We supply pet toys to a large retail chain that reopens our prices every year.
For its next range we need a ball that rolls and hops about by itself, to keep a small dog busy indoors.

1. Volume is 200,000 a year. This is a cheap product: price comes right after the dog's safety, and every piece and every minute of assembly has to earn its place.
2. It measures between 45 mm, so that a small dog can't swallow it, and 60 mm, so that the dog can still carry it. It weighs no more than 90 g.
3. It wakes when nudged, rolls at up to 1 m/s in fairly straight runs, climbs a floor that slopes by 3 degrees, and hops now and then. We don't need steering or a remote control; furniture may change its course.
4. The owner starts and stops it with one thumb, without opening anything. It glows, and the glow shows from every side.
5. It survives a bite of 200 N, also on the control, and drops of 1 m onto a hard floor. It is soft to the teeth, and has no edge that teeth can lift.
6. It takes saliva and splashes. Nobody will dip it.
7. It runs for at least half an hour on a charge and charges within two hours from a USB-C lead, with plug bodies up to 12.5 x 6.5 mm. The dog can't reach the charging point during play. If the ball has to be opened, an adult does it by hand; the dog must not manage it.
8. The maker is a general toy and small-appliance firm: stamping, turning, moulding in one or two materials, die casting, printing, a tool room and hand assembly. It buys in electronics, motors, batteries, springs, powder-metal parts, wire goods, rubber, foam and fasteners.

**Design reasoning**

**Something heavy that hangs back**

A closed ball can only roll itself if something inside resists being turned. Inside, that can only be weight, hanging off the axis. To climb 3 degrees, a ball of 73 g and 26 mm radius needs 0.073 x 9.81 x 26 x sin 3° = 0.97 mN m. That is the first number the weight has to give.

A two-wheeled car running loose in the shell is the familiar answer. At the 60 mm limit, with walls of 3.4 mm, the cavity is 53 mm. Two small motors end to end, each 18.6 mm plus a 5.2 mm shaft, take 47.6 of it; side by side they fit, but each still needs its own gears and wheel. The second motor and its bridge would buy steering that nobody asked for.

So I hang one weighted core on an axle from pole to pole, and one motor in it turns the shell. The motor could sit on the axle, but it is the heaviest thing I buy. At 8.45 mm off the axle its 11 g give 93 g mm. A steel ballast of 7.8 g at about 13 mm adds 101, and the cell on the other side takes away 19. The sum, 175 g mm, reacts 1.7 mN m. With the motor on the axle I'd need another 7 g of steel to get that back.

I settle on 52 mm. From the 26 mm radius go 1.7 of soft skin, 1.7 of hard cup, 0.8 of clearance and 1.2 of core wall. The 20.6 mm left takes a 6 x 20 x 26.5 mm pouch cell on edge beside the motor, with the board across the top.

**Rolling at low drive, hopping at full**

The motor is a brushed 030 can: 0.5 mN m steady, 2.3 at stall, 13,000 rpm idle. Driving the shell directly, it would have to climb the slope at well above its steady torque. One stage of 10 teeth in 44 gives 0.5 x 4.4 x 0.9 = 2.0 mN m, just over what the weight can react. At stall it gives 9.1, which throws the weight over the top, and the core whirls. Its unbalance equals the ball's weight at about 600 rpm, and there the hops begin. A second such stage would bring idle speed down to 670 rpm and leave hardly any hop.

At stall the teeth carry about 9.1 / 11 = 0.83 N, or 0.83 / (2.7 x 0.5 x 0.2) = 3 MPa at the root, where acetal bears 20, so plastic teeth of module 0.5 will do. The ring gear is moulded into the lower cup, which saves a piece; the pinion is acetal, pressed on the knurled shaft. A shunt tells the controller the motor's torque, so that it can hold back while rolling.

The ballast also has to level the axle, or the ball will run in circles. Its leg stands behind the motor, its shoulder holds the motor down, and its head reaches over the board toward the button. I have it pressed from iron powder: the outline is constant over its 11 mm width, which suits plain punches.

**An axle for drops and bites**

The core weighs about 41 g. From 1 m it brings 0.40 J. Stopped over some 0.7 mm of skin and play, that is about 600 N on average: 300 on each journal if the ball lands on the skin beside its equator, all of it on one thrust face if it lands on a pole. If the force rises evenly, its peak is twice that.

The core's two housings are natural PA6, tough enough for thread-forming screws and translucent for the LEDs. Their journals, 7 mm below and 9 mm above, run greased in acetal bushes. At the peak the smaller one sees 600 / (7 x 2.25) = 38 MPa at the worst end of its float; the upper thrust face sees 1200 / 20.7 mm² = 58 MPa, and moist nylon yields at about 45. Six crush ribs hold each bush, because moulding scatter would make a plain press fit either loose or hard on the ABS sleeve.

The core must stay in the lower half when the ball is opened. A head moulded on the journal would stop the bush going on, so a headed steel pin is pressed in afterwards.

End float is 0.3 mm each way. The thrust faces are 36.8 mm apart, and nylon that swells by 0.7% takes 0.26 of the 0.6 mm. What is left is only a little more than I expect the mouldings to scatter. Heat takes some of that too, so the tolerances have to be added up before release, and the float or the core's plastic changed if they don't fit.

**A button without an edge**

A separate button cap would leave a gap for saliva and an edge for teeth. I make the pad part of the upper skin: it runs through the upper cup's window and spreads under a lip, where the bearing bush backs it. The shell turns and the switch doesn't, so the switch sits on the axle under a plunger with a domed head.

With the core centred, the plunger stops 0.35 mm short of the pad, more than the float. The switch clicks after 0.25 mm. After 0.75 mm the plunger's head, 5.8 mm wide, lands on the core's collar, and a silicone buffer on its foot keeps the switch to about 10 N. With a plain 3 mm tip, a pointed tooth could push on past the collar and put up to 200 N on the switch, the middle of the board and the cell below. With the head, a 200 N bite rests on 18.4 mm² of collar, 11 MPa, and shears the acetal at 23.

**Skin, light and closing the ball**

A hard shell alone is noisy and bad for teeth, and a pulled-on cover can be pulled off. So both skins are TPU moulded over translucent ABS cups, with ten studs each that widen inward. The treads are sunk, 0.7 mm at most, so the ball still rolls on a true circle.

A charging port in the shell would need contacts across the turning joint. I put the USB-C socket on the core instead and let the owner unscrew the ball: a 45 x 1.5 thread, 4.3 mm engaged, just under three turns. Slides form the male thread, an unscrewing sleeve the female one. The lower skin is translucent and carries the glow; an opaque one would leave the far pole dark. It reaches 1.2 mm past the equator, up to the joint, where the cups meet hard and keep the core's float while the skins meet soft. A separate light band there would put 2.4 mm of hard plastic between the teeth. A 0.1 mm bead on the lower skin's rim presses into the upper one's. That bead is both seal and thread lock; I leave out an O-ring, and accept splash protection only.

Everything electric rides on the core, so no wire crosses the joint. The motor's plug has two poles and the cell's three, so the cell can't be plugged into the motor's socket.

**Putting it together**

The motor drops into the tub and the pinion goes on from below, then the lower bush and its pin. The cell follows in foam, then the board, the plugs, the ballast through the board's notch, the buffer on the switch, and the dome. The plunger is pushed through the collar into the buffer, and four 2 x 8 screws close the core. The core is lowered into the lower half and turned until the teeth mesh; the last 2 mm press its bush home. The upper half screws on. For a new cell, the dome comes off with the core in place.

**Against the brief**

The model that follows has none of the changes asked for below. All of them hold up its release.

- Volume: 800 a day over 250 days. At an assumed 40 s cycle, one cavity for each moulding needs 9 hours a day. Moulding keeps up if that cycle holds. Assembly isn't shown to: each minute of it is 13 hours of work a day, and it has to be timed.
- Price: not costed. Parts, moulds and assembly need quotes before release.
- Size: met, 52 mm.
- Mass: 41 g of core and about 32 g of shell make 73, to be weighed. There is room for error.
- Waking on a nudge: a vibration switch does it; its sensitivity is to be tested.
- 1 m/s: met, 367 rpm at the shell, well below the hop.
- Straight runs: missed at the ends of the float. I estimate the axle 1 degree off level in mid-float and up to 5 at its ends, where the ball circles at 26 / tan 5° = 297 mm radius. A light wave spring must hold the core at the end away from the button, so that the plunger stays clear of the pad, with the ballast trimmed to level the axle there; the spring's force, its room in the float and the trim have yet to be worked out, and its friction and the runs are to be tested.
- 3 degree slope: met on hard floors, with the limit between 5 and 6. Carpet is to be tested.
- Hopping: to be tested.
- Thumb control: about 1 mm of dent and an estimated 7 N, to be tested.
- Glow from every side: to be tested. The translucent lower skin shows light all round the equator and at the far pole, where only the pin's 8.2 mm head is opaque between core and skin; the cup's window shows it round the button. Brightness is to be tested, and toward the far pole it may need an LED under the board.
- Bites of 200 N: to be tested. On the control a bite ends on the collar at 11 MPa, off the switch and the cell, but a pointed tooth may pierce the pad; elsewhere the grooves leave only 1.0 mm of skin, and the bending of the 1.7 mm cup under a tooth, at a stud's hole above all, is still to be calculated. The pad and the grooved skin need a thickness proved with a pointed tooth, which may cost thumb force.
- Soft to the teeth: met. The skins meet rim to rim, and only the lit floor of the slot round the pad is hard, 1.5 mm wide and sunk.
- Drops: missed on the poles, where the thrust faces take over 50 MPa; both must widen, the upper one toward the edge of its bush's 15 mm flange. Elsewhere to be tested: the lower journal has little in hand, and at the joint the upper skin is 1.4 mm thick instead of 1.7, and stops the ball in less than 0.7 mm, with more force. That force must be worked out, and the journal lengthened if it yields.
- No edge to lift: to be tested. Pad and skins are moulded on, but the skins still end at the joint, where teeth may part the two soft rims, and in the slot round the pad; at the slot the bond and the studs must hold them. At the joint, over 20 mm from any stud, the bond is alone, and if teeth can peel it, each skin needs studs or an undercut there.
- Splashes: to be tested, as the bead now seals soft on soft. The board is uncoated, and needs a lacquer unless the bead proves tight.
- Half an hour: 200 mAh at a mean 0.3 A is 0.67 h, and I count on 0.6. The mean current is to be tested.
- Charging: time and plug size met, about 75 minutes at 0.2 A, in a pocket 13 mm wide. Keeping the dog from the socket is missed: the ball must stay shut for that, which takes the catch below.
- Opening by hand but not by the dog: missed. Against a hard rim the bead would hold about 1 N m; between two soft ones, which both give way, I count on half, to be tested. With one half under its paws, a dog whose jaws press at 200 N from both sides turns that at a friction of 0.5 / (2 x 200 x 0.026) = 0.05, so the thread needs a catch that takes a second movement of the hand. Where it sits without an edge for teeth, and how the hand frees it, has yet to be worked out.
- Maker: met. It moulds in one or two materials and assembles by hand; ballast, pin, screws, foam, silicone, motor, cell and electronics are bought in.

design.py (build123d, millimetres) builds the pieces and their assembly, and ends with product, the parts list, where each made piece names the folder of its shop programs. Its other words: bodies: what moves as one, the first standing still; joins: how the copies of a body hold; joints: a tree, each at 0 in the pose drawn; holds_by: the pair that keeps a setting, or hand, or load; couples: gears, screws, belts and cables; rolls: how it runs on the floor; cables: drawn only; order: each copy with the way it comes from, and how far; show: about six seconds of the product at work; comes_out: pulls right out; along: threaded on before the wire is fixed; in_place: wound, tied or threaded where it sits; yearly: how many are made in a year; spec: the ratings, loads, sizes and flows of such a product; drives: what moves each axis. Part 1 of 2:

FILE: design.py
"""Self-rolling pet ball. One motor in a weighted core turns the shell by a ring gear, so that the ball rolls or hops.

Shell and core pieces have their origin at the ball's centre, with z along the polar axis toward the button.
"""
from functools import cache
from math import acos, cos, degrees, pi, radians, sin, sqrt, tan

from build123d import *


# ---- Outside
BALL_R = 26
RIM_Z = 1.2  # the halves meet here, just past the equator
TREADS = 10
TREAD_LONGITUDE = 8  # of the first groove's point
TREAD_FLANK = 1.6  # width of a flank for each mm of depth
# Rows across a groove: its two edges, each as (degrees off the pole, degrees of longitude), and its depth.
TREAD_BEND = ((52, 0), (55, 19), 0.7)
TREAD_POLE_LEG = [((23, 20), (23, 38.5), -0.05), ((30, 9), (31, 28.5), 0.2), ((40, 3.5), (42, 21.5), 0.5), TREAD_BEND]
TREAD_RIM_LEG = [TREAD_BEND, ((67, 11.5), (69, 26.5), 0.4), ((83.5, 21), (83.5, 34.5), -0.05)]
PAD_R = 5.8
SLOT_R = 7.3
SLOT_WRAP = 318
WINDOW_Z = 24.3  # lit floor of the slot
BRIDGE_SINK = 0.3
SYMBOL_R, SYMBOL_W, SYMBOL_DEPTH, SYMBOL_WRAP = 3.15, 0.55, 0.4, 306
SYMBOL_BAR = (-1.5, 3.4)
POLE_UP, POLE_TURN = 30.7, 29.5

# ---- Cups
DRAFT, RIB_DRAFT = 1, 0.6
LEAD_IN, ROOT_R = 0.4, 0.4
CUP_R = 24.3
CAVITY_R = 22.6
THREAD_D, THREAD_PITCH = 45, 1.5  # cups and moulds are drawn plain, at the major diameter
SPIGOT_R, MOUTH_R = THREAD_D / 2 - 0.15, THREAD_D / 2 + 0.1  # with the play of a moulded thread
SPIGOT_TOP, SPIGOT_BORE_R = 5.5, 20.45
THREAD_END = SPIGOT_TOP + 0.4
SHOULDER_R = 24  # the upper cup's seat
BELT = [(24.6, RIM_Z), (24, 6.2)]  # wall round the female thread
KEYS, KEY_D, KEY_TAPER = 10, 1.8, 5  # holes through which the skins lock into the cups
UPPER_KEY_R, LOWER_KEY_R = 11, 15.8
BEAD_CIRCLE_R, BEAD_R, BEAD_H = 25.3, 0.4, 0.1  # on the lower skin's rim; it presses into the upper one's all round, keeps splashes out and locks the thread with some 0.5 N m

# ---- Button: the pad is a closed diaphragm, moulded over, through and under a lip of the cup; it takes about 5 N, the switch 1.6 N more
WINDOW_BORE_R, LIP_Z = 5.5, 23.3
PAD_UNDER_Z, SKIRT_R, PAD_FLANGE_T = 24.7, 4.9, 0.7

# ---- Pivots: nylon journals in acetal bushes, greased; an estimated 300 N each in a drop from 1 m gives under 20 MPa
SLEEVE_R, SLEEVE_WALL, SLEEVE_FOOT_Z = 6.4, 1.3, 19.9  # seat of the bearing bush
SLEEVE_SEAT_L = LIP_Z - PAD_FLANGE_T - SLEEVE_FOOT_Z  # the bush backs the pad's flange
COLLAR_R, THRUST_R = 4.5, 5.7  # journal of the upper bearing
COLLAR_CONE = 1.1  # it finds the bush while the core leans in the open half, 1.3 off the axis
BUSH_FLANGE_R, BUSH_FLANGE_T, BUSH_PLAY = 7.5, 0.9, 0.3
BUSH_GRIP = 0.02  # a bush's body only fills its sleeve and takes the side load; its ribs hold it in
CRUSH_RIBS, CRUSH_GRIP = 6, 0.15  # they grip by 0.3 on the diameter, twice the moulding's scatter, and hold some 30 N
CRUSH_VEE, CRUSH_CREST = 60, 0.06  # slim, so that the ribs give way and spare the ABS sleeve
BUSH_Z, BUSH_H = SLEEVE_FOOT_Z - BUSH_FLANGE_T, BUSH_FLANGE_T + SLEEVE_SEAT_L
END_FLOAT = 0.3  # each way from the ball's centre; about half of it goes as the nylon core swells and warms
JOURNAL_R, HUB_R, HUB_GUSSETS, HUB_REACH = 3.5, 4.8, 6, 10  # journal of the lower bearing, in one with the tub
PIVOT_Z, PIVOT_SEAT_R, PIVOT_BUSH_H, PIVOT_PLAY = -18.4, 5.6, 2.7, 0.2  # thrust face and bush
PIVOT_CLOSURE = 0.1  # more in the bore: the bush closes in its sleeve, and the journal grows on its pin and in damp air
GATE_FLAT_X = PIVOT_SEAT_R - 0.5  # on the pivot bush, between two ribs; it keeps the gate's vestige off the sleeve
HUB_Z = PIVOT_Z + END_FLOAT
PIN_D, PIN_SHANK_L, PIN_HEAD_D, PIN_HEAD_T = 4, 7, 8.2, 0.9  # its head lies under the bush and keeps the core in the opened half
PIN_GRIP, PIN_ROOM, PIN_EDGE = 0.02, 0.3, 0.2
PIN_PLAIN_L = 4.2  # the knurl begins past the journal, which it would swell, and grips in the hub
PIN_FLOAT = END_FLOAT + 0.15  # in the shut ball the upper bush takes the thrust first
PIN_Z = PIVOT_Z - PIVOT_BUSH_H - PIN_FLOAT

# ---- Gears: 10 teeth in 44; the contact ratio is 1.37, and 1.14 with the centres 0.15 short
MODULE, PRESSURE_ANGLE, SHIFT, BACKLASH = 0.5, 20, 0.3, 0.2
PINION_TEETH, RING_TEETH = 10, 44
RATIO = RING_TEETH / PINION_TEETH
MOTOR_X = MODULE * (RING_TEETH - PINION_TEETH) / 2 - PIVOT_PLAY / 4  # the core's weight takes up the pivot's play, into the mesh
PINION_TIP_R, RING_TIP_R = 3.1, 10.66
PINION_ROOT_R, PINION_RELIEF = 1.9, 0.06  # the roots are deepened and relieved for the ring's tips
RING_OUTER_R, RING_TOP = 13.3, -15
PINION_W, PINION_FOOT_Z, PINION_GRIP, PINION_THINNING = 2.8, HUB_Z + 0.4, 0.03, 0.05  # it clears the pivot bush below, and its gate the motor's boss above

# ---- Core
CORE_R, WAIST_R, WALL, RIB = 21.8, 19.7, 1.2, 1
FLOOR_Z, SEAM_Z, CROWN_Z, CROWN_WALL = -13, 5.6, 18.3, 2
CEILING_Z = CROWN_Z - CROWN_WALL
POST_CIRCLE_R, POST_R, POST_ENTRY = 16.3, 2.1, 0.7
POST_ANGLES = (50, 130, 230, 310)
GUSSET_R = 11.3
SCREW_D, SCREW_L, SCREW_HEAD_D, PILOT_D, PILOT_FOOT_Z = 2, 8, 3.8, 1.6, 2.7
NICHE_R = 2.2
CRADLE_TOP, FRAME_TOP, FRAME_L, STOP_TOP = 0, 4, 18, 1.5
HOLD_DOWN_Y, HOLD_DOWN_W, HOLD_DOWN_GAP = 4.5, 1.4, 0.08  # hard stops over the ballast, each side of its cushion

# Brushed motor 030
MOTOR_D, MOTOR_FLATS, MOTOR_L, MOTOR_CAP = 15.5, 12, 18.6, 2.6
MOTOR_BOSS_D, MOTOR_BOSS_H, SHAFT_D, SHAFT_L = 4.8, 1.2, 1.5, 5.2
TAB_SPAN, TAB_L = 10.2, 1.8
KNURL_L, KNURL_RIDGES, KNURL_RISE = 3, 10, 0.03
MOTOR_PLAY, MOTOR_BOSS_PLAY = 0.05, 0.02
MOTOR_RATED, MOTOR_STALL, GEAR_EFFICIENCY = 0.0005, 0.0023, 0.9  # N m

# Ballast: its leg stands behind the motor, its shoulder holds the motor down, and its head balances the ball along the axle
BALLAST_W, BALLAST_BACK_X, BALLAST_FOOT_Z, BALLAST_R = 11, 17.3, -7, 19.6
BALLAST_NECK_X, BALLAST_HEAD_X, BALLAST_HEAD_Z, BALLAST_CORNER = 12.4, 4, 11.8, 0.3
BALLAST_PLAY, BALLAST_ROOM = 0.05, 0.4  # in the tub's guides, and to the board

# Pouch cell 602025 and its cushions
CELL_T, CELL_W, CELL_L, CELL_BOARD_L, CELL_BOARD_T = 6, 20, 26.5, 4, 3.6
FOAM_CORNER, FOAM_LEFT = 1, 0.675  # the cushions are drawn free; fitted, this share of their thickness is left
SIDE_CUSHION, EDGE_CUSHION, MOTOR_CUSHION = (16, 14, 2), (14, 5, 2), (6, 6, 1)
FOAM_SQUEEZED = FOAM_LEFT * SIDE_CUSHION[2]
BALLAST_TOP = CEILING_Z - FOAM_LEFT * MOTOR_CUSHION[2]
MIDDLE_WALL_X = MOTOR_X - MOTOR_FLATS / 2 - MOTOR_PLAY - RIB - 0.2
CELL_X = MIDDLE_WALL_X - FOAM_SQUEEZED - CELL_T / 2
CELL_Y, CELL_Z = -0.5, FLOOR_Z + CELL_W / 2

# Board
BOARD_R, BOARD_T = 17.6, 1
BOARD_Z = FLOOR_Z + CELL_W + FOAM_SQUEEZED
BOARD_TOP = BOARD_Z + BOARD_T
POST_TOP = BOARD_TOP + POST_ENTRY
BOARD_PLAY = 0.15
LEAD_NOTCH_W, LEAD_NOTCH_Y = 5, 14.4
LEAD_D = 0.8

# USB-C receptacle to the USB Type-C standard: mouth 8.34 x 2.56, in a pocket for a plug body of 12.5 x 6.5
USB_W, USB_H, USB_L, USB_MOUTH_W, USB_MOUTH_H = 8.94, 3.26, 6.8, 8.34, 2.56
USB_X, USB_POCKET_W, USB_PLAY = -16.6, 13, 0.15
USB_LEGS = [(x, y) for x in (2.6, 6.4) for y in (-4.32, 4.32)]  # soldered through the board
USB_WALL_X = USB_X + 0.9  # inner face of the wall behind the pocket

# Lead sockets and plugs, Molex PicoBlade; the cell's has three poles, so that it can't enter the motor's socket
POLE_PITCH, MOTOR_POLES, CELL_POLES = 1.25, 2, 3
SOCKET_RIM, SOCKET_L, SOCKET_H = 1.75, 4.2, 3.4
MOTOR_SOCKET, CELL_SOCKET = (0, -11.7), (POLE_PITCH / 2, 12.1)  # their mouths
PLUG_RIM, PLUG_H, PLUG_IN, PLUG_OUT = 0.7, 2.2, 3, 1.2
PLUG_GRIP = 0.03  # friction lock

# Tactile switch 6 x 6 x 5, and the plunger over it
SWITCH_W, SWITCH_H, SWITCH_BODY_H, SWITCH_BUTTON_D, SWITCH_TRAVEL = 6, 5, 3.5, 3.5, 0.25
SWITCH_SPAN, SWITCH_LEG_PITCH, SWITCH_LEG_W = 9, 4.5, 0.7
PAD_GAP = END_FLOAT + 0.05  # the core's float alone doesn't bring the plunger to the pad
BUFFER_D, BUFFER_T, BUFFER_SEAT, BUFFER_GRIP = 5.6, 3, 1.4, 0.1  # silicone cup of about 20 N/mm on the plunger's foot; it takes the stroke past the click, and keeps the plunger in the dome
PLUNGER_D, PLUNGER_PLAY, PLUNGER_ROOM = 3, 0.2, 0.35
PLUNGER_HEAD_D, PLUNGER_HEAD_T = 5.8, 1  # hard stop: wider than the collar's bore, so that no tooth drives the plunger into the switch
BUFFER_Z = BOARD_TOP + SWITCH_H
PLUNGER_Z = BUFFER_Z + BUFFER_T - BUFFER_SEAT
PLUNGER_L = PAD_UNDER_Z - PAD_GAP - PLUNGER_Z
PLUNGER_STROKE = SWITCH_TRAVEL + 0.5  # then the plunger's head lands on the collar, which takes bites and landings, with some 10 N on the switch
COLLAR_TOP = PLUNGER_Z + PLUNGER_L - PLUNGER_HEAD_T - PLUNGER_STROKE

ON_BASE = (Align.CENTER, Align.CENTER, Align.MIN)
UNDER_TOP = (Align.CENTER, Align.CENTER, Align.MAX)


def leg(radius, other):
    """The second coordinate of a point on a circle about the ball's centre."""
    return sqrt(radius**2 - other**2)


def lean(height, angle=DRAFT):
    return height * tan(radians(angle))


def polar(radius, angle):
    return radius * cos(radians(angle)), radius * sin(radians(angle))


def ball_arc(start, end):
    """The arc about the ball's centre between two points of a profile."""
    a, b = Vector(start), Vector(end)
    return ThreePointArc(a, (a + b).normalized() * a.length, b)


def corners(profile, *points):
    """The corners of a profile that lie at these points."""
    return [profile.vertices().sort_by_distance(point)[0] for point in points]


def crush_ribs(seat_r, length):
    """Vees round a bush, from z = 0 up to their lead-in."""
    height, tip_r = 2 * CRUSH_GRIP, seat_r - CRUSH_GRIP / 2
    with BuildPart(mode=Mode.PRIVATE) as ribs:
        with BuildSketch():
            with PolarLocations(seat_r, CRUSH_RIBS, 180 / CRUSH_RIBS):
                Trapezoid(CRUSH_CREST + 2 * lean(height, CRUSH_VEE / 2), height, 90 - CRUSH_VEE / 2, rotation=-90)
        extrude(amount=length)
        Cone(tip_r + length, tip_r, length, align=ON_BASE, mode=Mode.INTERSECT)
    return ribs.part


def gear_outline(teeth, inner_r, outer_r, thickness, relief=0):
    """Involute teeth of that thickness on the pitch circle, the first one on +x. Under the base circle each flank leans in by the relief."""
    pitch_r, alpha = MODULE * teeth / 2, radians(PRESSURE_ANGLE)
    base_r = pitch_r * cos(alpha)

    def half_angle(r):
        roll = acos(min(base_r / r, 1))
        return degrees(thickness / (2 * pitch_r) + tan(alpha) - alpha - tan(roll) + roll)

    foot_r = max(inner_r, base_r)
    radii = (foot_r, (foot_r + outer_r) / 2, outer_r)
    root_angle = half_angle(inner_r) - degrees(relief / inner_r)
    with BuildSketch(mode=Mode.PRIVATE) as outline:
        with BuildLine():
            for k in range(teeth):
                middle, step = 360 * k / teeth, 360 / teeth
                for side in (-1, 1):
                    ThreePointArc(*[polar(r, middle + side * half_angle(r)) for r in radii])
                    if inner_r < foot_r:
                        Line(polar(inner_r, middle + side * root_angle), polar(foot_r, middle + side * half_angle(foot_r)))
                Line(*[polar(outer_r, middle + side * half_angle(outer_r)) for side in (-1, 1)])
                Line(polar(inner_r, middle + root_angle), polar(inner_r, middle + step - root_angle))
        make_face()
    return outline.sketch


SHIFTED_TOOTH = MODULE * (pi / 2 + 2 * SHIFT * tan(radians(PRESSURE_ANGLE)))


# ---------------------------------------------------------------- shell
def tread_section(edge_a, edge_b, depth):
    """The cross-section of a groove between two points on the ball."""
    a, b = [Vector(*polar(sin(radians(off)), along), cos(radians(off))) for off, along in (edge_a, edge_b)]
    half, over = a.get_angle(b) / 2, 0.5
    floor, mouth = half - degrees(depth * TREAD_FLANK / BALL_R), half + degrees(over * TREAD_FLANK / BALL_R)
    with BuildSketch(Plane((0, 0, 0), x_dir=a + b, z_dir=a.cross(b)), mode=Mode.PRIVATE) as section:
        with BuildLine():
            low = ball_arc(polar(BALL_R - depth, -floor), polar(BALL_R - depth, floor))
            high = ball_arc(polar(BALL_R + over, mouth), polar(BALL_R + over, -mouth))
            Line(low @ 1, high @ 0)
            Line(high @ 1, low @ 0)
        make_face()
    return section.sketch


@cache
def treaded_half(foot_z):
    """The ball from that height up, solid, with its chevron grooves."""
    with BuildPart() as groove:
        for rows in (TREAD_POLE_LEG, TREAD_RIM_LEG):
            loft([tread_section(*row) for row in rows])
    with BuildPart() as half:
        Sphere(BALL_R, rotation=(0, 0, TREAD_LONGITUDE))
        split(bisect_by=Plane.XY.offset(foot_z))
        with PolarLocations(0, TREADS, TREAD_LONGITUDE):
            add(groove.part, mode=Mode.SUBTRACT)
    return half.part


def slot_ends():
    """What stands between the two round ends of the slot."""
    middle_r, end_r = (PAD_R + SLOT_R) / 2, 1
    spread = 180 - SLOT_WRAP / 2 + degrees(end_r / middle_r)
    with BuildSketch(mode=Mode.PRIVATE) as bridge:
        Polygon((0, 0), polar(2 * SLOT_R, 270 - spread), polar(2 * SLOT_R, 270 + spread), align=None)
        Circle(SLOT_R + 0.5, mode=Mode.INTERSECT)
        Circle(PAD_R - 0.5, mode=Mode.SUBTRACT)
        with Locations(polar(middle_r, 270 - spread), polar(middle_r, 270 + spread)):
            Circle(end_r, mode=Mode.SUBTRACT)
    return bridge.sketch


@cache
def upper_outside():
    """The button half, solid: slot, bridge and sunken power symbol."""
    with BuildPart() as bridge:
        with BuildSketch(Plane.XY.offset(LIP_Z)):
            add(slot_ends())
        extrude(amount=BALL_R - LIP_Z)
        Sphere(BALL_R - BRIDGE_SINK, rotation=(0, 90, 90), mode=Mode.INTERSECT)
    with BuildPart() as symbol:
        with BuildSketch(Plane.XY.offset(WINDOW_Z)):
            with BuildLine(mode=Mode.PRIVATE) as ring:
                CenterArc((0, 0), SYMBOL_R, 270 - SYMBOL_WRAP / 2, SYMBOL_WRAP)
            SlotArc(ring.wire(), SYMBOL_W)
            with Locations((0, sum(SYMBOL_BAR) / 2)):
                SlotCenterToCenter(SYMBOL_BAR[1] - SYMBOL_BAR[0], SYMBOL_W, rotation=90)
        extrude(amount=3)
        Sphere(BALL_R - SYMBOL_DEPTH, rotation=(0, 90, 0), mode=Mode.SUBTRACT)
    with BuildPart() as half:
        add(treaded_half(RIM_Z))
        with BuildSketch(Plane.XZ):
            flare = lean(BALL_R - WINDOW_Z, 3)
            Polygon((PAD_R, WINDOW_Z), (SLOT_R, WINDOW_Z), (SLOT_R + flare, BALL_R), (PAD_R - flare, BALL_R), align=None)
        revolve(axis=Axis.Z, mode=Mode.SUBTRACT)
        fillet([e for e in half.edges().filter_by(GeomType.CIRCLE) if e.center().Z > WINDOW_Z + 0.3], 0.15)
        add(bridge.part)
        add(symbol.part, mode=Mode.SUBTRACT)
    return half.part


@cache
def lower_outside():
    with BuildPart() as half:
        add(treaded_half(-RIM_Z))  # past the equator, up to the joint
        mirror(about=Plane.XY, mode=Mode.REPLACE)
    return half.part


@cache
def upper_cup_outside():
    """The upper cup, solid: a belt round the thread, and at the pole the ring that shows as the lit window."""
    with BuildPart() as outside:
        with BuildSketch(Plane.XZ) as profile:
            with BuildLine():
                belt_top, ring_foot = (leg(CUP_R, 8.5), 8.5), (SLOT_R + 0.6, leg(CUP_R, SLOT_R + 0.6))
                Polyline(ring_foot, (SLOT_R + 0.2, WINDOW_Z), (0, WINDOW_Z), (0, RIM_Z), *BELT, belt_top)
                ball_arc(belt_top, ring_foot)
            make_face()
            fillet(corners(profile, ring_foot), ROOT_R)
        revolve(axis=Axis.Z)
        with BuildSketch(Plane.XY.offset(WINDOW_Z)):  # gap for the root of the bridge
            with Locations((0, -SLOT_R)):
                Rectangle(4, 4.4)
        extrude(amount=LIP_Z - WINDOW_Z, taper=3, mode=Mode.SUBTRACT)
    return outside.part


@cache
def upper_room():
    """The room in the upper half: thread, cavity, the seat of the bearing bush, which has no draft, and the hollow of the pad."""
    sleeve_r = SLEEVE_R + SLEEVE_WALL
    thread_mouth_r = MOUTH_R + lean(THREAD_END - RIM_Z, RIB_DRAFT)  # the thread tapers a little, to free its core
    with BuildPart() as room:
        with BuildSketch(Plane.XZ) as profile:
            with BuildLine():
                start, end = (leg(CAVITY_R, THREAD_END), THREAD_END), (sleeve_r + 0.1, leg(CAVITY_R, sleeve_r + 0.1))
                Polyline(end, (sleeve_r, SLEEVE_FOOT_Z), (SLEEVE_R + LEAD_IN, SLEEVE_FOOT_Z), (SLEEVE_R, SLEEVE_FOOT_Z + LEAD_IN), (SLEEVE_R, BUSH_Z + BUSH_H),
                         (SKIRT_R + 0.05, BUSH_Z + BUSH_H), (SKIRT_R, PAD_UNDER_Z), (0, PAD_UNDER_Z), (0, RIM_Z),
                         (thread_mouth_r + LEAD_IN, RIM_Z), (thread_mouth_r, RIM_Z + LEAD_IN), (MOUTH_R, THREAD_END), start)
                ball_arc(start, end)
            make_face()
            fillet(corners(profile, end, (MOUTH_R, THREAD_END)), ROOT_R)
            fillet(corners(profile, (SKIRT_R, PAD_UNDER_Z)), 2 * ROOT_R)
        revolve(axis=Axis.Z)
    return room.part


def key_holes(circle_r, way):
    """Holes that widen inward, so that the skin's studs hold like rivets."""
    outer_z, length = leg(CUP_R, circle_r - KEY_D), 6
    with BuildPart(mode=Mode.PRIVATE) as holes:
        with BuildSketch(Plane.XY.offset(way * outer_z)):
            with PolarLocations(circle_r, KEYS, 180 / KEYS):
                Circle(KEY_D / 2 - lean(1.5, KEY_TAPER))
        extrude(amount=-way * length, taper=-KEY_TAPER)
    return holes.part


@cache
def make_upper_cup():
    with BuildPart() as cup:
        add(upper_cup_outside())
        add(key_holes(UPPER_KEY_R, 1), mode=Mode.SUBTRACT)
        add(upper_room(), mode=Mode.SUBTRACT)
        with BuildSketch(Plane.XZ):  # the lip that the pad grips
            Polygon((0, BUSH_Z + BUSH_H), (SLEEVE_R, BUSH_Z + BUSH_H), (SLEEVE_R, LIP_Z), (WINDOW_BORE_R + 0.05, LIP_Z), (WINDOW_BORE_R, WINDOW_Z), (0, WINDOW_Z), align=None)
        revolve(axis=Axis.Z, mode=Mode.SUBTRACT)
    return cup.part


@cache
def make_upper_skin():
    with BuildPart() as skin:
        add(upper_outside())
        add(upper_room(), mode=Mode.SUBTRACT)
        add(make_upper_cup(), mode=Mode.SUBTRACT)
    return skin.part


@cache
def lower_cup_outside():
    """The lower cup, solid, with the shoulder that the upper cup meets and the threaded spigot."""
    with BuildPart() as outside:
        with BuildSketch(Plane.XZ):
            with BuildLine():
                start, end = (0, -CUP_R), (leg(CUP_R, 7), -7)
                Polyline(end, (SHOULDER_R, RIM_Z), (SPIGOT_R, RIM_Z), (SPIGOT_R, SPIGOT_TOP - LEAD_IN), (SPIGOT_R - LEAD_IN, SPIGOT_TOP), (0, SPIGOT_TOP), start)
                ball_arc(start, end)
            make_face()
        revolve(axis=Axis.Z)
    return outside.part


def pivot_seat():
    """The bore for the pivot bush, without draft, the ledge that stops it, and the pocket for the pin's head."""
    ledge_z, pocket_r, floor_r = PIVOT_Z - PIVOT_BUSH_H, PIN_HEAD_D / 2 + PIN_ROOM, PIN_HEAD_T + END_FLOAT + PIN_ROOM - PIN_Z
    with BuildPart(mode=Mode.PRIVATE) as seat:
        with BuildSketch(Plane.XZ) as profile:
            with BuildLine():
                start, end = (0, -floor_r), (pocket_r, -leg(floor_r, pocket_r))
                Polyline(end, (pocket_r + 0.05, ledge_z), (PIVOT_SEAT_R, ledge_z), (PIVOT_SEAT_R, PIVOT_Z - LEAD_IN), (PIVOT_SEAT_R + LEAD_IN, PIVOT_Z), (0, PIVOT_Z), start)
                ball_arc(start, end)
            make_face()
            fillet(corners(profile, end, (PIVOT_SEAT_R, ledge_z)), ROOT_R)
        revolve(axis=Axis.Z)
    return seat.part


@cache
def lower_room():
    """The room in the lower half, before the ring gear and the pivot's sleeve stand in it."""
    foot_r = SPIGOT_BORE_R - lean(16, RIB_DRAFT)
    with BuildPart() as room:
        with BuildSketch(Plane.XZ):
            with BuildLine():
                start, end = (0, -CAVITY_R), (foot_r, -leg(CAVITY_R, foot_r))
                Polyline(end, (SPIGOT_BORE_R, SPIGOT_TOP - LEAD_IN), (SPIGOT_BORE_R + LEAD_IN, SPIGOT_TOP), (0, SPIGOT_TOP), start)
                ball_arc(start, end)
            make_face()
        revolve(axis=Axis.Z)
        add(pivot_seat())
    return room.part


@cache
def make_lower_cup():
    ring_h, root_r = 5.6, MODULE * (RING_TEETH / 2 + 1.4 + SHIFT)
    with BuildPart() as ring:
        with Locations((0, 0, RING_TOP)):
            Cone(RING_OUTER_R + lean(ring_h), RING_OUTER_R, ring_h, align=UNDER_TOP)
        for down in (0, ring_h):  # the gaps narrow downward, for draft
            less = lean(down, RIB_DRAFT)
            with BuildSketch(Plane.XY.offset(RING_TOP - down)):
                add(gear_outline(RING_TEETH, RING_TIP_R - less, root_r + 0.03 - less, SHIFTED_TOOTH + BACKLASH - 2.2 * less))
        loft(ruled=True, mode=Mode.SUBTRACT)
        with Locations((0, 0, PIVOT_Z)):  # the pivot's sleeve
            Cone(PIVOT_SEAT_R + SLEEVE_WALL + lean(ring_h), PIVOT_SEAT_R + SLEEVE_WALL, ring_h, align=UNDER_TOP)
        Sphere((CUP_R + CAVITY_R) / 2, mode=Mode.INTERSECT)
    with BuildPart() as cup:
        add(lower_cup_outside())
        add(key_holes(LOWER_KEY_R, -1), mode=Mode.SUBTRACT)
        add(lower_room(), mode=Mode.SUBTRACT)
        add(ring.part)
        add(pivot_seat(), mode=Mode.SUBTRACT)
    return cup.part


@cache
def make_lower_skin():
    with BuildPart() as skin:
        add(lower_outside())
        add(lower_room(), mode=Mode.SUBTRACT)
        add(make_lower_cup(), mode=Mode.SUBTRACT)
        with Locations((0, 0, RIM_Z + BEAD_H - BEAD_R)):
            Torus(BEAD_CIRCLE_R, BEAD_R)
    return skin.part


def make_bearing_bush():
    """Flanged; it stands on z = 0, and its flange takes the thrust."""
    bore_r, seat_r = COLLAR_R + BUSH_PLAY / 2, SLEEVE_R + BUSH_GRIP / 2
    mouth_r = bore_r + lean(BUSH_H, RIB_DRAFT)
    with BuildPart() as bush:
        with BuildSketch(Plane.XZ) as profile:
            Polygon((mouth_r, 0), (BUSH_FLANGE_R, 0), (BUSH_FLANGE_R - 0.05, BUSH_FLANGE_T), (seat_r, BUSH_FLANGE_T), (seat_r, BUSH_H), (bore_r, BUSH_H), align=None)
            chamfer(corners(profile, (mouth_r, 0), (seat_r, BUSH_H)), LEAD_IN)
            fillet(corners(profile, (seat_r, BUSH_FLANGE_T)), ROOT_R)
        revolve(axis=Axis.Z)
        with Locations((0, 0, BUSH_FLANGE_T)):
            add(crush_ribs(SLEEVE_R, SLEEVE_SEAT_L - LEAD_IN))
    return bush.part


def make_pivot_bush():
    """Its thrust face lies on z = 0; the bore tapers with the journal."""
    mouth_r, seat_r = JOURNAL_R + (PIVOT_PLAY + PIVOT_CLOSURE) / 2, PIVOT_SEAT_R + BUSH_GRIP / 2
    with BuildPart() as bush:
        with BuildSketch(Plane.XZ) as profile:
            Polygon((mouth_r, 0), (seat_r, 0), (seat_r, PIVOT_BUSH_H), (mouth_r - lean(PIVOT_BUSH_H, RIB_DRAFT), PIVOT_BUSH_H), align=None)
            chamfer(corners(profile, (seat_r, PIVOT_BUSH_H)), LEAD_IN)
            chamfer(corners(profile, (mouth_r, 0)), 0.3)
        revolve(axis=Axis.Z)
        add(crush_ribs(PIVOT_SEAT_R, PIVOT_BUSH_H - LEAD_IN))
        split(bisect_by=Plane.YZ.offset(GATE_FLAT_X), keep=Keep.BOTTOM)
    return bush.part


# ---------------------------------------------------------------- core
def core_form(end_z, inset):
    """The tub or the dome, solid, from the seam to its flat end, that far inside its outer face."""
    ball_r, waist_r, way = CORE_R - inset, WAIST_R - inset, 1 if end_z > SEAM_Z else -1
    knee_r = waist_r - lean(abs(way * leg(ball_r, waist_r) - SEAM_Z))
    with BuildPart(mode=Mode.PRIVATE) as form:
        with BuildSketch(Plane.XZ) as profile:
            with BuildLine():
                start, end = (knee_r, way * leg(ball_r, knee_r)), (leg(ball_r, end_z), end_z)
                Polyline(end, (0, end_z), (0, SEAM_Z), (waist_r, SEAM_Z), start)
                ball_arc(start, end)
            make_face()
            fillet(corners(profile, start, end), 1.5 * WALL - inset)
        revolve(axis=Axis.Z)
    return form.part


def post_slots(radius):
    """Round at each post, and running straight out through the wall."""
    with BuildSketch(mode=Mode.PRIVATE) as slots:
        for angle in POST_ANGLES:
            with Locations(polar(POST_CIRCLE_R + 3, angle)):
                SlotCenterToCenter(6, 2 * radius, rotation=angle)
    return slots.sketch


def usb_patch(x, width, corner):
    """From x outward through the wall on the socket's side."""
    with BuildSketch(mode=Mode.PRIVATE) as patch:
        with Locations((x - 5, 0)):
            RectangleRounded(10, width, corner)
    return patch.sketch


def motor_outline(more):
    with BuildSketch(mode=Mode.PRIVATE) as outline:
        Circle(MOTOR_D / 2 + more)
        Rectangle(MOTOR_FLATS + 2 * more, 2 * MOTOR_D, mode=Mode.INTERSECT)
    return outline.sketch


POSTS = [polar(POST_CIRCLE_R, angle) for angle in POST_ANGLES]
TUB_FOOT_Z = FLOOR_Z - WALL


def pivot_hub():
    """Hangs under the tub: gussets, the hub whose face takes the thrust, and the journal."""
    height, tip_r = TUB_FOOT_Z - HUB_Z, JOURNAL_R - lean(HUB_Z - PIN_Z, RIB_DRAFT)
    with BuildPart(mode=Mode.PRIVATE) as hub:
        with BuildSketch(Plane.XY.offset(TUB_FOOT_Z)):
            with PolarLocations(0, HUB_GUSSETS // 2, 180 / HUB_GUSSETS, 180):
                Rectangle(2 * HUB_REACH + 1, RIB + lean(height))
        extrude(amount=-height, taper=RIB_DRAFT)
        with Locations((0, 0, TUB_FOOT_Z)):
            Cone(HUB_R - 0.6, HUB_REACH, height, align=UNDER_TOP, mode=Mode.INTERSECT)
        with BuildSketch(Plane.XZ) as profile:
            Polygon((0, PIN_Z), (tip_r, PIN_Z), (JOURNAL_R, HUB_Z), (HUB_R, HUB_Z), (HUB_R + lean(height), TUB_FOOT_Z), (0, TUB_FOOT_Z), align=None)
            fillet(corners(profile, (JOURNAL_R, HUB_Z)), ROOT_R)
            chamfer(corners(profile, (tip_r, PIN_Z)), 0.3)
        revolve(axis=Axis.Z)
    return hub.part


@cache
def tub_outside():
    """The tub, solid, with the flutes that core out its posts and the channel under the socket."""
    with BuildPart() as outside:
        add(core_form(TUB_FOOT_Z, 0))
        depth = PILOT_FOOT_Z - TUB_FOOT_Z
        with BuildSketch(Plane.XY.offset(TUB_FOOT_Z)):
            add(post_slots(POST_R - RIB + lean(depth, RIB_DRAFT)))
        extrude(amount=depth, taper=RIB_DRAFT, mode=Mode.SUBTRACT)
        depth = SEAM_Z - WALL - TUB_FOOT_Z
        with BuildSketch(Plane.XY.offset(TUB_FOOT_Z)):
            add(usb_patch(USB_WALL_X - WALL + lean(depth), USB_POCKET_W, 1))
        extrude(amount=depth, taper=DRAFT, mode=Mode.SUBTRACT)
        add(pivot_hub())
    return outside.part


def cell_frame():
    """Two walls along the cell, and at each end a stop that a web ties to the tub's side. Their tops lead the cushions in."""
    base = Plane.XY.offset(TUB_FOOT_Z)
    with BuildPart(mode=Mode.PRIVATE) as frame:
        height = FRAME_TOP - TUB_FOOT_Z
        root = RIB + 2 * lean(height, RIB_DRAFT)
        with BuildSketch(base):
            with Locations((MIDDLE_WALL_X + root / 2 - 0.1, 0), (CELL_X - (CELL_T + root) / 2, 0)):
                Rectangle(root, FRAME_L)
        extrude(amount=height, taper=RIB_DRAFT)
        chamfer(frame.edges().group_by(Axis.Z)[-1], 0.25)
        height = STOP_TOP - TUB_FOOT_Z
        root = RIB + 2 * lean(height, RIB_DRAFT)
        with BuildSketch(base):
            for side, room in ((-1, 0), (1, FOAM_SQUEEZED - 0.1)):
                y = CELL_Y + side * (CELL_L / 2 + room + root / 2)
                with Locations((CELL_X, y)):
                    Rectangle(EDGE_CUSHION[1], root)
                with Locations((CELL_X, y + side * 2.5)):
                    Rectangle(root, 5)
        extrude(amount=height, taper=RIB_DRAFT)
        chamfer(frame.edges().filter_by_position(Axis.Z, STOP_TOP - 0.01, STOP_TOP + 0.01), 0.25)
    return frame.part


def ballast_guides():
    """Two cheeks from the motor's cradle to the tub's side, and between them two ribs behind the ballast's leg."""
    height = FRAME_TOP - TUB_FOOT_Z
    root, foot = RIB + 2 * lean(height, RIB_DRAFT), lean(BALLAST_FOOT_Z - TUB_FOOT_Z, RIB_DRAFT)
    with BuildPart(mode=Mode.PRIVATE) as guides:
        with BuildSketch(Plane.XY.offset(TUB_FOOT_Z)):
            for side in (-1, 1):
                with Locations((MOTOR_X + MOTOR_FLATS / 2 - RIB, side * (BALLAST_W / 2 + BALLAST_PLAY - foot + root / 2))):
                    Rectangle(8, root, align=(Align.MIN, Align.CENTER))
                with Locations((BALLAST_BACK_X + BALLAST_PLAY - foot, side * BALLAST_W / 5)):
                    Rectangle(4, root, align=(Align.MIN, Align.CENTER))
        extrude(amount=height, taper=RIB_DRAFT)
        chamfer(guides.edges().group_by(Axis.Z)[-1], 0.3)
    return guides.part


@cache
def make_core_tub():
    base = Plane.XY.offset(TUB_FOOT_Z)
    with BuildPart() as frames:
        # motor cradle, open behind the motor for the ballast
        height = CRADLE_TOP - TUB_FOOT_Z
        with BuildSketch(base):
            with Locations((MOTOR_X, 0)):
                add(motor_outline(MOTOR_PLAY + RIB + 2 * lean(height, RIB_DRAFT)))
        extrude(amount=height, taper=RIB_DRAFT)
        with Locations((MOTOR_X + MOTOR_FLATS / 2, 0, TUB_FOOT_Z)):
            Box(MOTOR_FLATS, BALLAST_W + RIB, height, align=ON_BASE, mode=Mode.SUBTRACT)
        add(ballast_guides())
        add(cell_frame())
        # posts, and the wall under the socket
        height = SEAM_Z - TUB_FOOT_Z
        with BuildSketch(base):
            add(post_slots(POST_R + 0.1 + lean(height, RIB_DRAFT)))
        extrude(amount=height, taper=RIB_DRAFT)
        with BuildSketch(base):
            add(usb_patch(USB_WALL_X + lean(height), USB_POCKET_W + 2 * WALL, 1 + WALL))
        extrude(amount=height, taper=DRAFT)
    with BuildPart() as room:
        add(core_form(FLOOR_Z, WALL))
        add(frames.part, mode=Mode.SUBTRACT)
    with BuildPart() as gussets:  # they carry the board
        height = BOARD_Z - TUB_FOOT_Z
        with BuildSketch(base):
            for angle in POST_ANGLES:
                with Locations(polar((GUSSET_R + POST_CIRCLE_R - POST_R + 0.5) / 2, angle)):
                    Rectangle(POST_CIRCLE_R - POST_R + 0.5 - GUSSET_R + 0.4, RIB + 2 * lean(height, RIB_DRAFT), rotation=angle)
        extrude(amount=height, taper=RIB_DRAFT)
        split(bisect_by=Plane.XY.offset(FLOOR_Z - WALL / 2))
    with BuildPart() as head:  # the posts' heads centre the board and the dome
        Cone(POST_R, POST_R - lean(POST_TOP - SEAM_Z), POST_TOP - SEAM_Z, align=ON_BASE)
        chamfer(head.edges().sort_by(Axis.Z)[-1], 0.3)
    with BuildPart() as tub:
        add(tub_outside())
        add(room.part, mode=Mode.SUBTRACT)
        with Locations(*[(x, y, SEAM_Z) for x, y in POSTS]):
            add(head.part)
        add(gussets.part)
        with BuildSketch(Plane.XY.offset(SEAM_Z)):  # tongue that shuts the dome's window under the socket
            with Locations((USB_WALL_X - 0.03 - RIB / 2, 0)):
                Rectangle(RIB, USB_W)
        extrude(amount=BOARD_TOP - 0.1 - SEAM_Z, taper=RIB_DRAFT)
        depth = FRAME_TOP - FLOOR_Z
        with BuildSketch(Plane.XY.offset(FRAME_TOP)):  # the motor's pocket
            with Locations((MOTOR_X, 0)):
                add(motor_outline(MOTOR_PLAY + lean(depth, RIB_DRAFT)))
        extrude(amount=-depth, taper=RIB_DRAFT, mode=Mode.SUBTRACT)
        with BuildSketch(Plane.XY.offset(CRADLE_TOP)):  # lead-in of the cradle's two cheeks
            with Locations((MOTOR_X, 0)):
                add(motor_outline(MOTOR_PLAY + LEAD_IN))
                Rectangle(MOTOR_FLATS - 0.4, 2 * MOTOR_D, mode=Mode.INTERSECT)
        extrude(amount=-2 * LEAD_IN, taper=30, mode=Mode.SUBTRACT)
        with Locations((MOTOR_X, 0, FLOOR_Z)):
            CounterSinkHole((MOTOR_BOSS_D + MOTOR_BOSS_PLAY) / 2, MOTOR_BOSS_D / 2 + 0.35, WALL, 90)
        with Locations(*[(x, y, POST_TOP) for x, y in POSTS]):
            depth = POST_TOP - PILOT_FOOT_Z
            Cone(PILOT_D / 2 - lean(depth / 2, RIB_DRAFT), PILOT_D / 2 + lean(depth / 2, RIB_DRAFT), depth, align=UNDER_TOP, mode=Mode.SUBTRACT)
            Cone(PILOT_D / 2 - 0.1, SCREW_D / 2 + 0.1, LEAD_IN, align=UNDER_TOP, mode=Mode.SUBTRACT)
        with Locations(Plane((0, 0, PIN_Z), z_dir=(0, 0, -1))):  # the pin's hole runs on, to core out the hub
            CounterSinkHole((PIN_D - PIN_GRIP) / 2, PIN_D / 2 + 0.3, TUB_FOOT_Z - PIN_Z, 90)
    return tub.part


NICHE_Z = POST_TOP + WALL


@cache
def dome_outside():
    """The dome, solid, with its bearing collar, screw niches and the pocket for the charging plug."""
    thrust_z = BUSH_Z - END_FLOAT
    top_r = COLLAR_R - lean(COLLAR_TOP - thrust_z, RIB_DRAFT)
    with BuildPart() as outside:
        add(core_form(CROWN_Z, 0))
        with BuildSketch(Plane.XZ) as collar:
            Polygon((0, CROWN_Z), (THRUST_R + 0.5, CROWN_Z), (THRUST_R, thrust_z), (COLLAR_R, thrust_z), (top_r, COLLAR_TOP), (0, COLLAR_TOP), align=None)
            fillet(corners(collar, (COLLAR_R, thrust_z)), ROOT_R)
            chamfer(corners(collar, (top_r, COLLAR_TOP)), COLLAR_CONE)
        revolve(axis=Axis.Z)
        depth = CROWN_Z - NICHE_Z
        with BuildSketch(Plane.XY.offset(CROWN_Z)):
            add(post_slots(NICHE_R + lean(depth)))
        extrude(amount=-depth, taper=DRAFT, mode=Mode.SUBTRACT)
        depth = CROWN_Z - SEAM_Z - WALL
        with BuildSketch(Plane.XY.offset(CROWN_Z)):
            add(usb_patch(USB_X - 0.2 + lean(depth, 3), USB_POCKET_W + 2 * lean(depth, 3), 1))
        extrude(amount=-depth, taper=3, mode=Mode.SUBTRACT)
    return outside.part


@cache
def make_core_dome():
    guide_r = (PLUNGER_D + PLUNGER_PLAY) / 2
    with BuildPart() as room:
        add(core_form(CEILING_Z, WALL))
        top = Plane.XY.offset(CROWN_Z)
        with BuildSketch(top):  # walls of the niches; their floors lie on the board
            add(post_slots(NICHE_R + RIB + 0.15))
        extrude(amount=BOARD_TOP - CROWN_Z, taper=DRAFT, mode=Mode.SUBTRACT)
        with BuildSketch(top):
            add(usb_patch(USB_WALL_X + lean(CROWN_Z - SEAM_Z, 2), USB_POCKET_W + 2 * WALL + 1, 1 + WALL))
        extrude(amount=SEAM_Z - CROWN_Z, taper=2, mode=Mode.SUBTRACT)
        with BuildSketch(top):  # two ribs keep the ballast down, and the motor under it
            with Locations(*[(BALLAST_HEAD_X, side * HOLD_DOWN_Y) for side in (-1, 1)]):
                Rectangle(10, HOLD_DOWN_W + 2 * lean(CROWN_Z - BALLAST_TOP), align=(Align.MIN, Align.CENTER))
        extrude(amount=BALLAST_TOP + HOLD_DOWN_GAP - CROWN_Z, taper=DRAFT, mode=Mode.SUBTRACT)
    with BuildPart() as dome:
        add(dome_outside())
        add(room.part, mode=Mode.SUBTRACT)
        with BuildSketch(Plane.YZ.offset(USB_X - 0.2)) as window:
            half, lintel = USB_W / 2 + USB_PLAY, BOARD_TOP + USB_H + USB_PLAY
            Polygon((-half - 0.15, SEAM_Z), (half + 0.15, SEAM_Z), (half, lintel), (-half, lintel), align=None)
            fillet(window.vertices().group_by(Axis.Y)[-1], 1.2)
        extrude(amount=2.5, mode=Mode.SUBTRACT)
        with BuildSketch(Plane.XZ) as bore:  # for the plunger, with which it tapers, and for the buffer
            pocket_r, roof = BUFFER_D / 2 + PLUNGER_ROOM, BUFFER_Z + BUFFER_T + PLUNGER_ROOM
            Polygon((0, CEILING_Z), (pocket_r + LEAD_IN, CEILING_Z), (pocket_r, roof), (guide_r - lean(COLLAR_TOP - roof, RIB_DRAFT), roof),
                    (guide_r, COLLAR_TOP), (0, COLLAR_TOP), align=None)
            fillet(corners(bore, (pocket_r, roof)), ROOT_R)
        revolve(axis=Axis.Z, mode=Mode.SUBTRACT)
        with Locations(*[(x, y, NICHE_Z) for x, y in POSTS]):
            Cylinder(SCREW_D / 2 + 0.1, WALL, align=UNDER_TOP, mode=Mode.SUBTRACT)
        with Locations(*[(x, y, POST_TOP) for x, y in POSTS]):  # sockets for the posts' heads
            Cone(POST_R + 0.05, POST_R + 0.02, POST_ENTRY, align=UNDER_TOP, mode=Mode.SUBTRACT)
    return dome.part


def make_plunger():
    """Stands on the switch by its buffer; its domed head touches the pad on the axis, so it can spin there, and lands on the collar under a bite."""
    r, head_r, dome_h = PLUNGER_D / 2, PLUNGER_HEAD_D / 2, 0.25
    neck_z = PLUNGER_L - PLUNGER_HEAD_T
    foot_r = r - lean(neck_z, RIB_DRAFT)
    with BuildPart() as plunger:
        with BuildSketch(Plane.XZ) as profile:
            with BuildLine():
                start = (head_r - 0.05, PLUNGER_L - dome_h)
                Polyline((0, PLUNGER_L), (0, 0), (foot_r, 0), (r, neck_z), (head_r, neck_z), start)
                TangentArc((0, PLUNGER_L), start, tangent=(1, 0))
            make_face()
            fillet(corners(profile, (r, neck_z)), 0.1)
            chamfer(corners(profile, (foot_r, 0)), 0.2)
        revolve(axis=Axis.Z)
    return plunger.part


def make_switch_buffer():
    """A cup that grips the plunger's foot."""
    seat_r = (PLUNGER_D - BUFFER_GRIP) / 2 - lean(PLUNGER_L - PLUNGER_HEAD_T, RIB_DRAFT)
    with BuildPart() as buffer:
        Cylinder(BUFFER_D / 2, BUFFER_T, align=ON_BASE)
        with Locations((0, 0, BUFFER_T)):
            Cylinder(seat_r, BUFFER_SEAT, align=UNDER_TOP, mode=Mode.SUBTRACT)
    return buffer.part


def make_pinion():
    with BuildPart() as pinion:
        with BuildSketch() as teeth:
            add(gear_outline(PINION_TEETH, PINION_ROOT_R, PINION_TIP_R, SHIFTED_TOOTH - PINION_THINNING, PINION_RELIEF))
            fillet(teeth.vertices().group_by(SortBy.DISTANCE, tol_digits=3)[0], 0.15)
        extrude(amount=PINION_W)
        with BuildSketch(Plane.XZ):  # lead-in of the teeth, for the blind entry into the ring
            Polygon((PINION_TIP_R - LEAD_IN, 0), (PINION_TIP_R + LEAD_IN, 0), (PINION_TIP_R + LEAD_IN, 2 * LEAD_IN), align=None)
        revolve(axis=Axis.Z, mode=Mode.SUBTRACT)
        with Locations((0, 0, PINION_W)):
            CounterSinkHole((SHAFT_D - PINION_GRIP) / 2, SHAFT_D / 2 + 0.3, PINION_W, 90)
    return pinion.part


def pin_section():
    """Half the pivot pin's section; the head's bearing face lies on y = 0, and its crown follows the ball."""
    r, head_r, crown_r = PIN_D / 2, PIN_HEAD_D / 2, PIN_HEAD_T - PIN_Z
    with BuildSketch(mode=Mode.PRIVATE) as section:
        with BuildLine():
            start, end = (0, -PIN_HEAD_T), (head_r, -leg(crown_r, head_r) - PIN_Z)
            Polyline(end, (head_r, 0), (r, 0), (r, PIN_SHANK_L), (0, PIN_SHANK_L), start)
            TangentArc(start, end, tangent=(1, 0))
        make_face()
        fillet([corner for corner in section.vertices() if corner.X > r / 2], PIN_EDGE)
    return section.sketch


def make_pivot_pin():
    """Pressed into the journal up to its head, it stiffens the journal and keeps the bush on it."""
    # The shank's end has a rolled straight knurl, which is drawn plain
    with BuildPart() as pin:
        with BuildSketch(Plane.XZ):
            add(pin_section())
        revolve(axis=Axis.Z)
    return pin.part


def ballast_outline():
    """Seen from the side, about the ball's centre: leg, shoulder, a neck through the board's notch, and a head that follows the dome."""
    front_x, shoulder_z = MOTOR_X + MOTOR_FLATS / 2 + 2 * MOTOR_PLAY, FLOOR_Z + MOTOR_L
    with BuildSketch(mode=Mode.PRIVATE) as outline:
        with BuildLine():
            start, end = (BALLAST_BACK_X, leg(BALLAST_R, BALLAST_BACK_X)), (leg(BALLAST_R, BALLAST_TOP), BALLAST_TOP)
            Polyline(end, (BALLAST_HEAD_X, BALLAST_TOP), (BALLAST_HEAD_X, BALLAST_HEAD_Z), (BALLAST_NECK_X, BALLAST_HEAD_Z), (BALLAST_NECK_X, shoulder_z),
                     (front_x, shoulder_z), (front_x, BALLAST_FOOT_Z), (BALLAST_BACK_X, BALLAST_FOOT_Z), start)
            ball_arc(start, end)
        make_face()
        fillet(outline.vertices(), BALLAST_CORNER)
    return outline.sketch


def make_ballast():
    with BuildPart() as ballast:
        with BuildSketch():
            add(ballast_outline())
        extrude(amount=BALLAST_W)
    return ballast.part


def cushion(length, width, thickness):
    with BuildPart() as pad:
        with BuildSketch():
            RectangleRounded(length, width, FOAM_CORNER)
        extrude(amount=thickness)
    return pad.part


def make_side_cushion():
    return cushion(*SIDE_CUSHION)


def make_edge_cushion():
    return cushion(*EDGE_CUSHION)


def make_motor_cushion():
    return cushion(*MOTOR_CUSHION)


def board_outline():
    """Round, with a flat at the socket and notches for the posts, the leads and the ballast."""
    with BuildSketch(mode=Mode.PRIVATE) as outline:
        Circle(BOARD_R)
        with Locations((USB_WALL_X + 0.3 - 5, 0)):
            Rectangle(10, 2 * BOARD_R, mode=Mode.SUBTRACT)
        add(post_slots(POST_R + BOARD_PLAY), mode=Mode.SUBTRACT)
        with Locations(*[(0, side * (LEAD_NOTCH_Y + 3)) for side in (-1, 1)]):
            RectangleRounded(LEAD_NOTCH_W, 6, 1, mode=Mode.SUBTRACT)
        with Locations((BALLAST_NECK_X - BALLAST_ROOM + 5, 0)):
            RectangleRounded(10, BALLAST_W + 2 * BALLAST_ROOM, 0.8, mode=Mode.SUBTRACT)
    return outline.sketch


def make_board():
    with BuildPart() as board:
        with BuildSketch():
            add(board_outline())
            with Locations(*[(USB_X + x, y) for x, y in USB_LEGS]):
                SlotOverall(1.2, 0.6, mode=Mode.SUBTRACT)
        extrude(amount=BOARD_T)
    return board.part


# ---------------------------------------------------------------- bought parts
def make_motor():
    """The front lies on z = 0, and the shaft points to -z."""
    with BuildPart() as motor:
        with BuildSketch():
            add(motor_outline(0))
        extrude(amount=MOTOR_L - MOTOR_CAP)
        fillet(motor.edges().group_by(Axis.Z)[0], 0.7)
        with BuildSketch(Plane.XY.offset(MOTOR_L - MOTOR_CAP)):  # brush cap
            add(motor_outline(-0.2))
        extrude(amount=MOTOR_CAP)
        with Locations((0, 0, -MOTOR_BOSS_H)):
            Cylinder(MOTOR_BOSS_D / 2, MOTOR_L + 2 * MOTOR_BOSS_H, align=ON_BASE)
            Cylinder(SHAFT_D / 2 + 0.02, MOTOR_L + 2 * MOTOR_BOSS_H, align=ON_BASE, mode=Mode.SUBTRACT)
        with Locations(*[(0, side * TAB_SPAN / 2, MOTOR_L) for side in (-1, 1)]):
            Box(1.5, 0.3, TAB_L, align=ON_BASE)
    return motor.part


def make_motor_shaft():
    with BuildPart() as shaft:
        with Locations((0, 0, -SHAFT_L)):
            Cylinder(SHAFT_D / 2, SHAFT_L + MOTOR_L + MOTOR_BOSS_H, align=ON_BASE)
        chamfer(shaft.edges().filter_by(GeomType.CIRCLE), 0.15)
        with BuildSketch(Plane.XY.offset(0.5 - SHAFT_L)):  # straight knurl
            with PolarLocations(SHAFT_D / 2 + KNURL_RISE - 0.15, KNURL_RIDGES):
                RegularPolygon(0.15, 4)
        extrude(amount=KNURL_L)
    return shaft.part

def make_cell():
    """Stands on edge, with its taped protection board at +y."""
    with BuildPart() as cell:
        with Locations((0, -CELL_BOARD_L / 2, 0)):
            Box(CELL_T, CELL_L - CELL_BOARD_L, CELL_W)
        fillet(cell.edges().filter_by(Axis.Y), 1.2)
        fillet(cell.faces().sort_by(Axis.Y)[0].edges(), 0.7)
        with Locations((0, (CELL_L - CELL_BOARD_L) / 2, 0)):
            Box(CELL_BOARD_T, CELL_BOARD_L, CELL_W - 1.5)
        fillet(cell.faces().sort_by(Axis.Y)[-1].edges(), 0.5)
    return cell.part


def make_switch():
    side = SWITCH_W / 2
    with BuildPart() as body:
        Box(SWITCH_W, SWITCH_W, SWITCH_BODY_H, align=ON_BASE)
        with Locations((0, 0, SWITCH_BODY_H)):
            with GridLocations(SWITCH_LEG_PITCH, SWITCH_LEG_PITCH, 2, 2):
                Cylinder(0.4, 0.2, align=ON_BASE)
            Cylinder(SWITCH_BUTTON_D / 2 + 0.1, 1.3, align=UNDER_TOP, mode=Mode.SUBTRACT)
        for y in (-SWITCH_LEG_PITCH / 2, SWITCH_LEG_PITCH / 2):
            with BuildSketch(Plane.XZ.offset(y)):
                Polygon((side - 0.3, 1), (side + 0.4, 1), (side + 0.4, 0), (SWITCH_SPAN / 2, 0),
                        (SWITCH_SPAN / 2, 0.3), (side + 0.7, 0.3), (side + 0.7, 1.3), (side - 0.3, 1.3), align=None)
                mirror(about=Plane.YZ)
            extrude(amount=SWITCH_LEG_W / 2, both=True)
    return body.part


def make_switch_button():
    with BuildPart() as button:
        with Locations((0, 0, SWITCH_H)):
            Cylinder(SWITCH_BUTTON_D / 2, SWITCH_H - SWITCH_BODY_H + 0.8, align=UNDER_TOP)
        chamfer(button.edges().group_by(Axis.Z)[-1], 0.15)
    return button.part


def make_usb_socket():
    """Its mouth lies on x = 0 and faces -x."""
    mouth = Plane.YZ.shift_origin((0, 0, USB_H / 2))
    with BuildPart() as socket:
        with BuildSketch(mouth):
            RectangleRounded(USB_W, USB_H, 1.3)
        extrude(amount=USB_L)
        with BuildSketch(mouth):
            SlotOverall(USB_MOUTH_W, USB_MOUTH_H)
        extrude(amount=USB_L - 0.6, mode=Mode.SUBTRACT)
        with Locations((USB_L / 2 + 0.5, 0, USB_H / 2)):  # contact tongue
            Box(USB_L - 2, 6.7, 0.7)
        with Locations(*[(USB_L + 0.2, y, 0) for y in (-2.75, -1.5, -0.5, 0.5, 1.5, 2.75)]):
            Box(0.8, 0.5, 0.2, align=ON_BASE)
        with Locations(*[(x, y, -BOARD_T) for x, y in USB_LEGS]):
            Box(0.7, 0.26, BOARD_T + 1.2, align=ON_BASE)
    return socket.part


def header(poles):
    """Its mouth lies on y = 0 and faces +y; the slot in its roof keys the plug."""
    row = poles * POLE_PITCH
    with BuildPart() as socket:
        with Locations((0, -SOCKET_L / 2, 0)):
            Box(row + SOCKET_RIM, SOCKET_L, SOCKET_H, align=ON_BASE)
        with Locations((0, -2.1, 0)):  # solder tabs
            Box(row + SOCKET_RIM + 3.4, 2.2, 0.25, align=ON_BASE)
        with Locations((0, -SOCKET_L - 0.5, 0)):
            with GridLocations(POLE_PITCH, 0, poles, 1):
                Box(0.32, 1, 0.25, align=ON_BASE)
        with Locations((0, -PLUG_IN / 2, SOCKET_H / 2)):
            Box(row + PLUG_RIM, PLUG_IN, PLUG_H, mode=Mode.SUBTRACT)
            Box(1.2, PLUG_IN, SOCKET_H, align=ON_BASE, mode=Mode.SUBTRACT)
    return socket.part


def housing(poles):
    """The plug for that header."""
    row = poles * POLE_PITCH
    with BuildPart() as plug:
        with Locations((0, -PLUG_IN / 2, SOCKET_H / 2)):
            Box(row + PLUG_RIM + PLUG_GRIP, PLUG_IN, PLUG_H + PLUG_GRIP)
            Box(1, PLUG_IN, SOCKET_H / 2 - 0.1, align=ON_BASE)
        with Locations((0, PLUG_OUT / 2, SOCKET_H / 2)):
            Box(row + SOCKET_RIM, PLUG_OUT, SOCKET_H - 0.4)
    return plug.part


def make_lead_socket():
    return header(MOTOR_POLES)


def make_lead_plug():
    return housing(MOTOR_POLES)


def make_cell_socket():
    return header(CELL_POLES)


def make_cell_plug():
    return housing(CELL_POLES)


def make_screw():
    with BuildPart() as screw:
        with BuildSketch(Plane.XZ):
            r, head_r = SCREW_D / 2, SCREW_HEAD_D / 2
            Polygon((0, -SCREW_L), (0.2, -SCREW_L), (r, 1.6 - SCREW_L), (r, 0), (head_r, 0), (head_r, 0.95), (1.3, 1.65), (0, 1.65), align=None)
        revolve(axis=Axis.Z)
        with BuildSketch(Plane.XY.offset(1.65)):  # cross recess
            Rectangle(2, 0.5)
            Rectangle(0.5, 2)
        extrude(amount=-0.9, mode=Mode.SUBTRACT)
    return screw.part


# ---------------------------------------------------------------- places
SHELL = Pos(0, 0, BALL_R) * Rot(0, 0, POLE_TURN) * Rot(90 - POLE_UP, 0, 0)
CORE = SHELL * Pos(0, 0, -END_FLOAT) * Rot(0, 0, -90)  # the hub lies on its bush, and the heavy side hangs down


def at(x, y, z):
    """A point of the core, in the product's frame."""
    return list((CORE * Pos(x, y, z)).position)


def way(x, y, z):
    return list((Vector(at(x, y, z)) - Vector(at(0, 0, 0))).normalized())
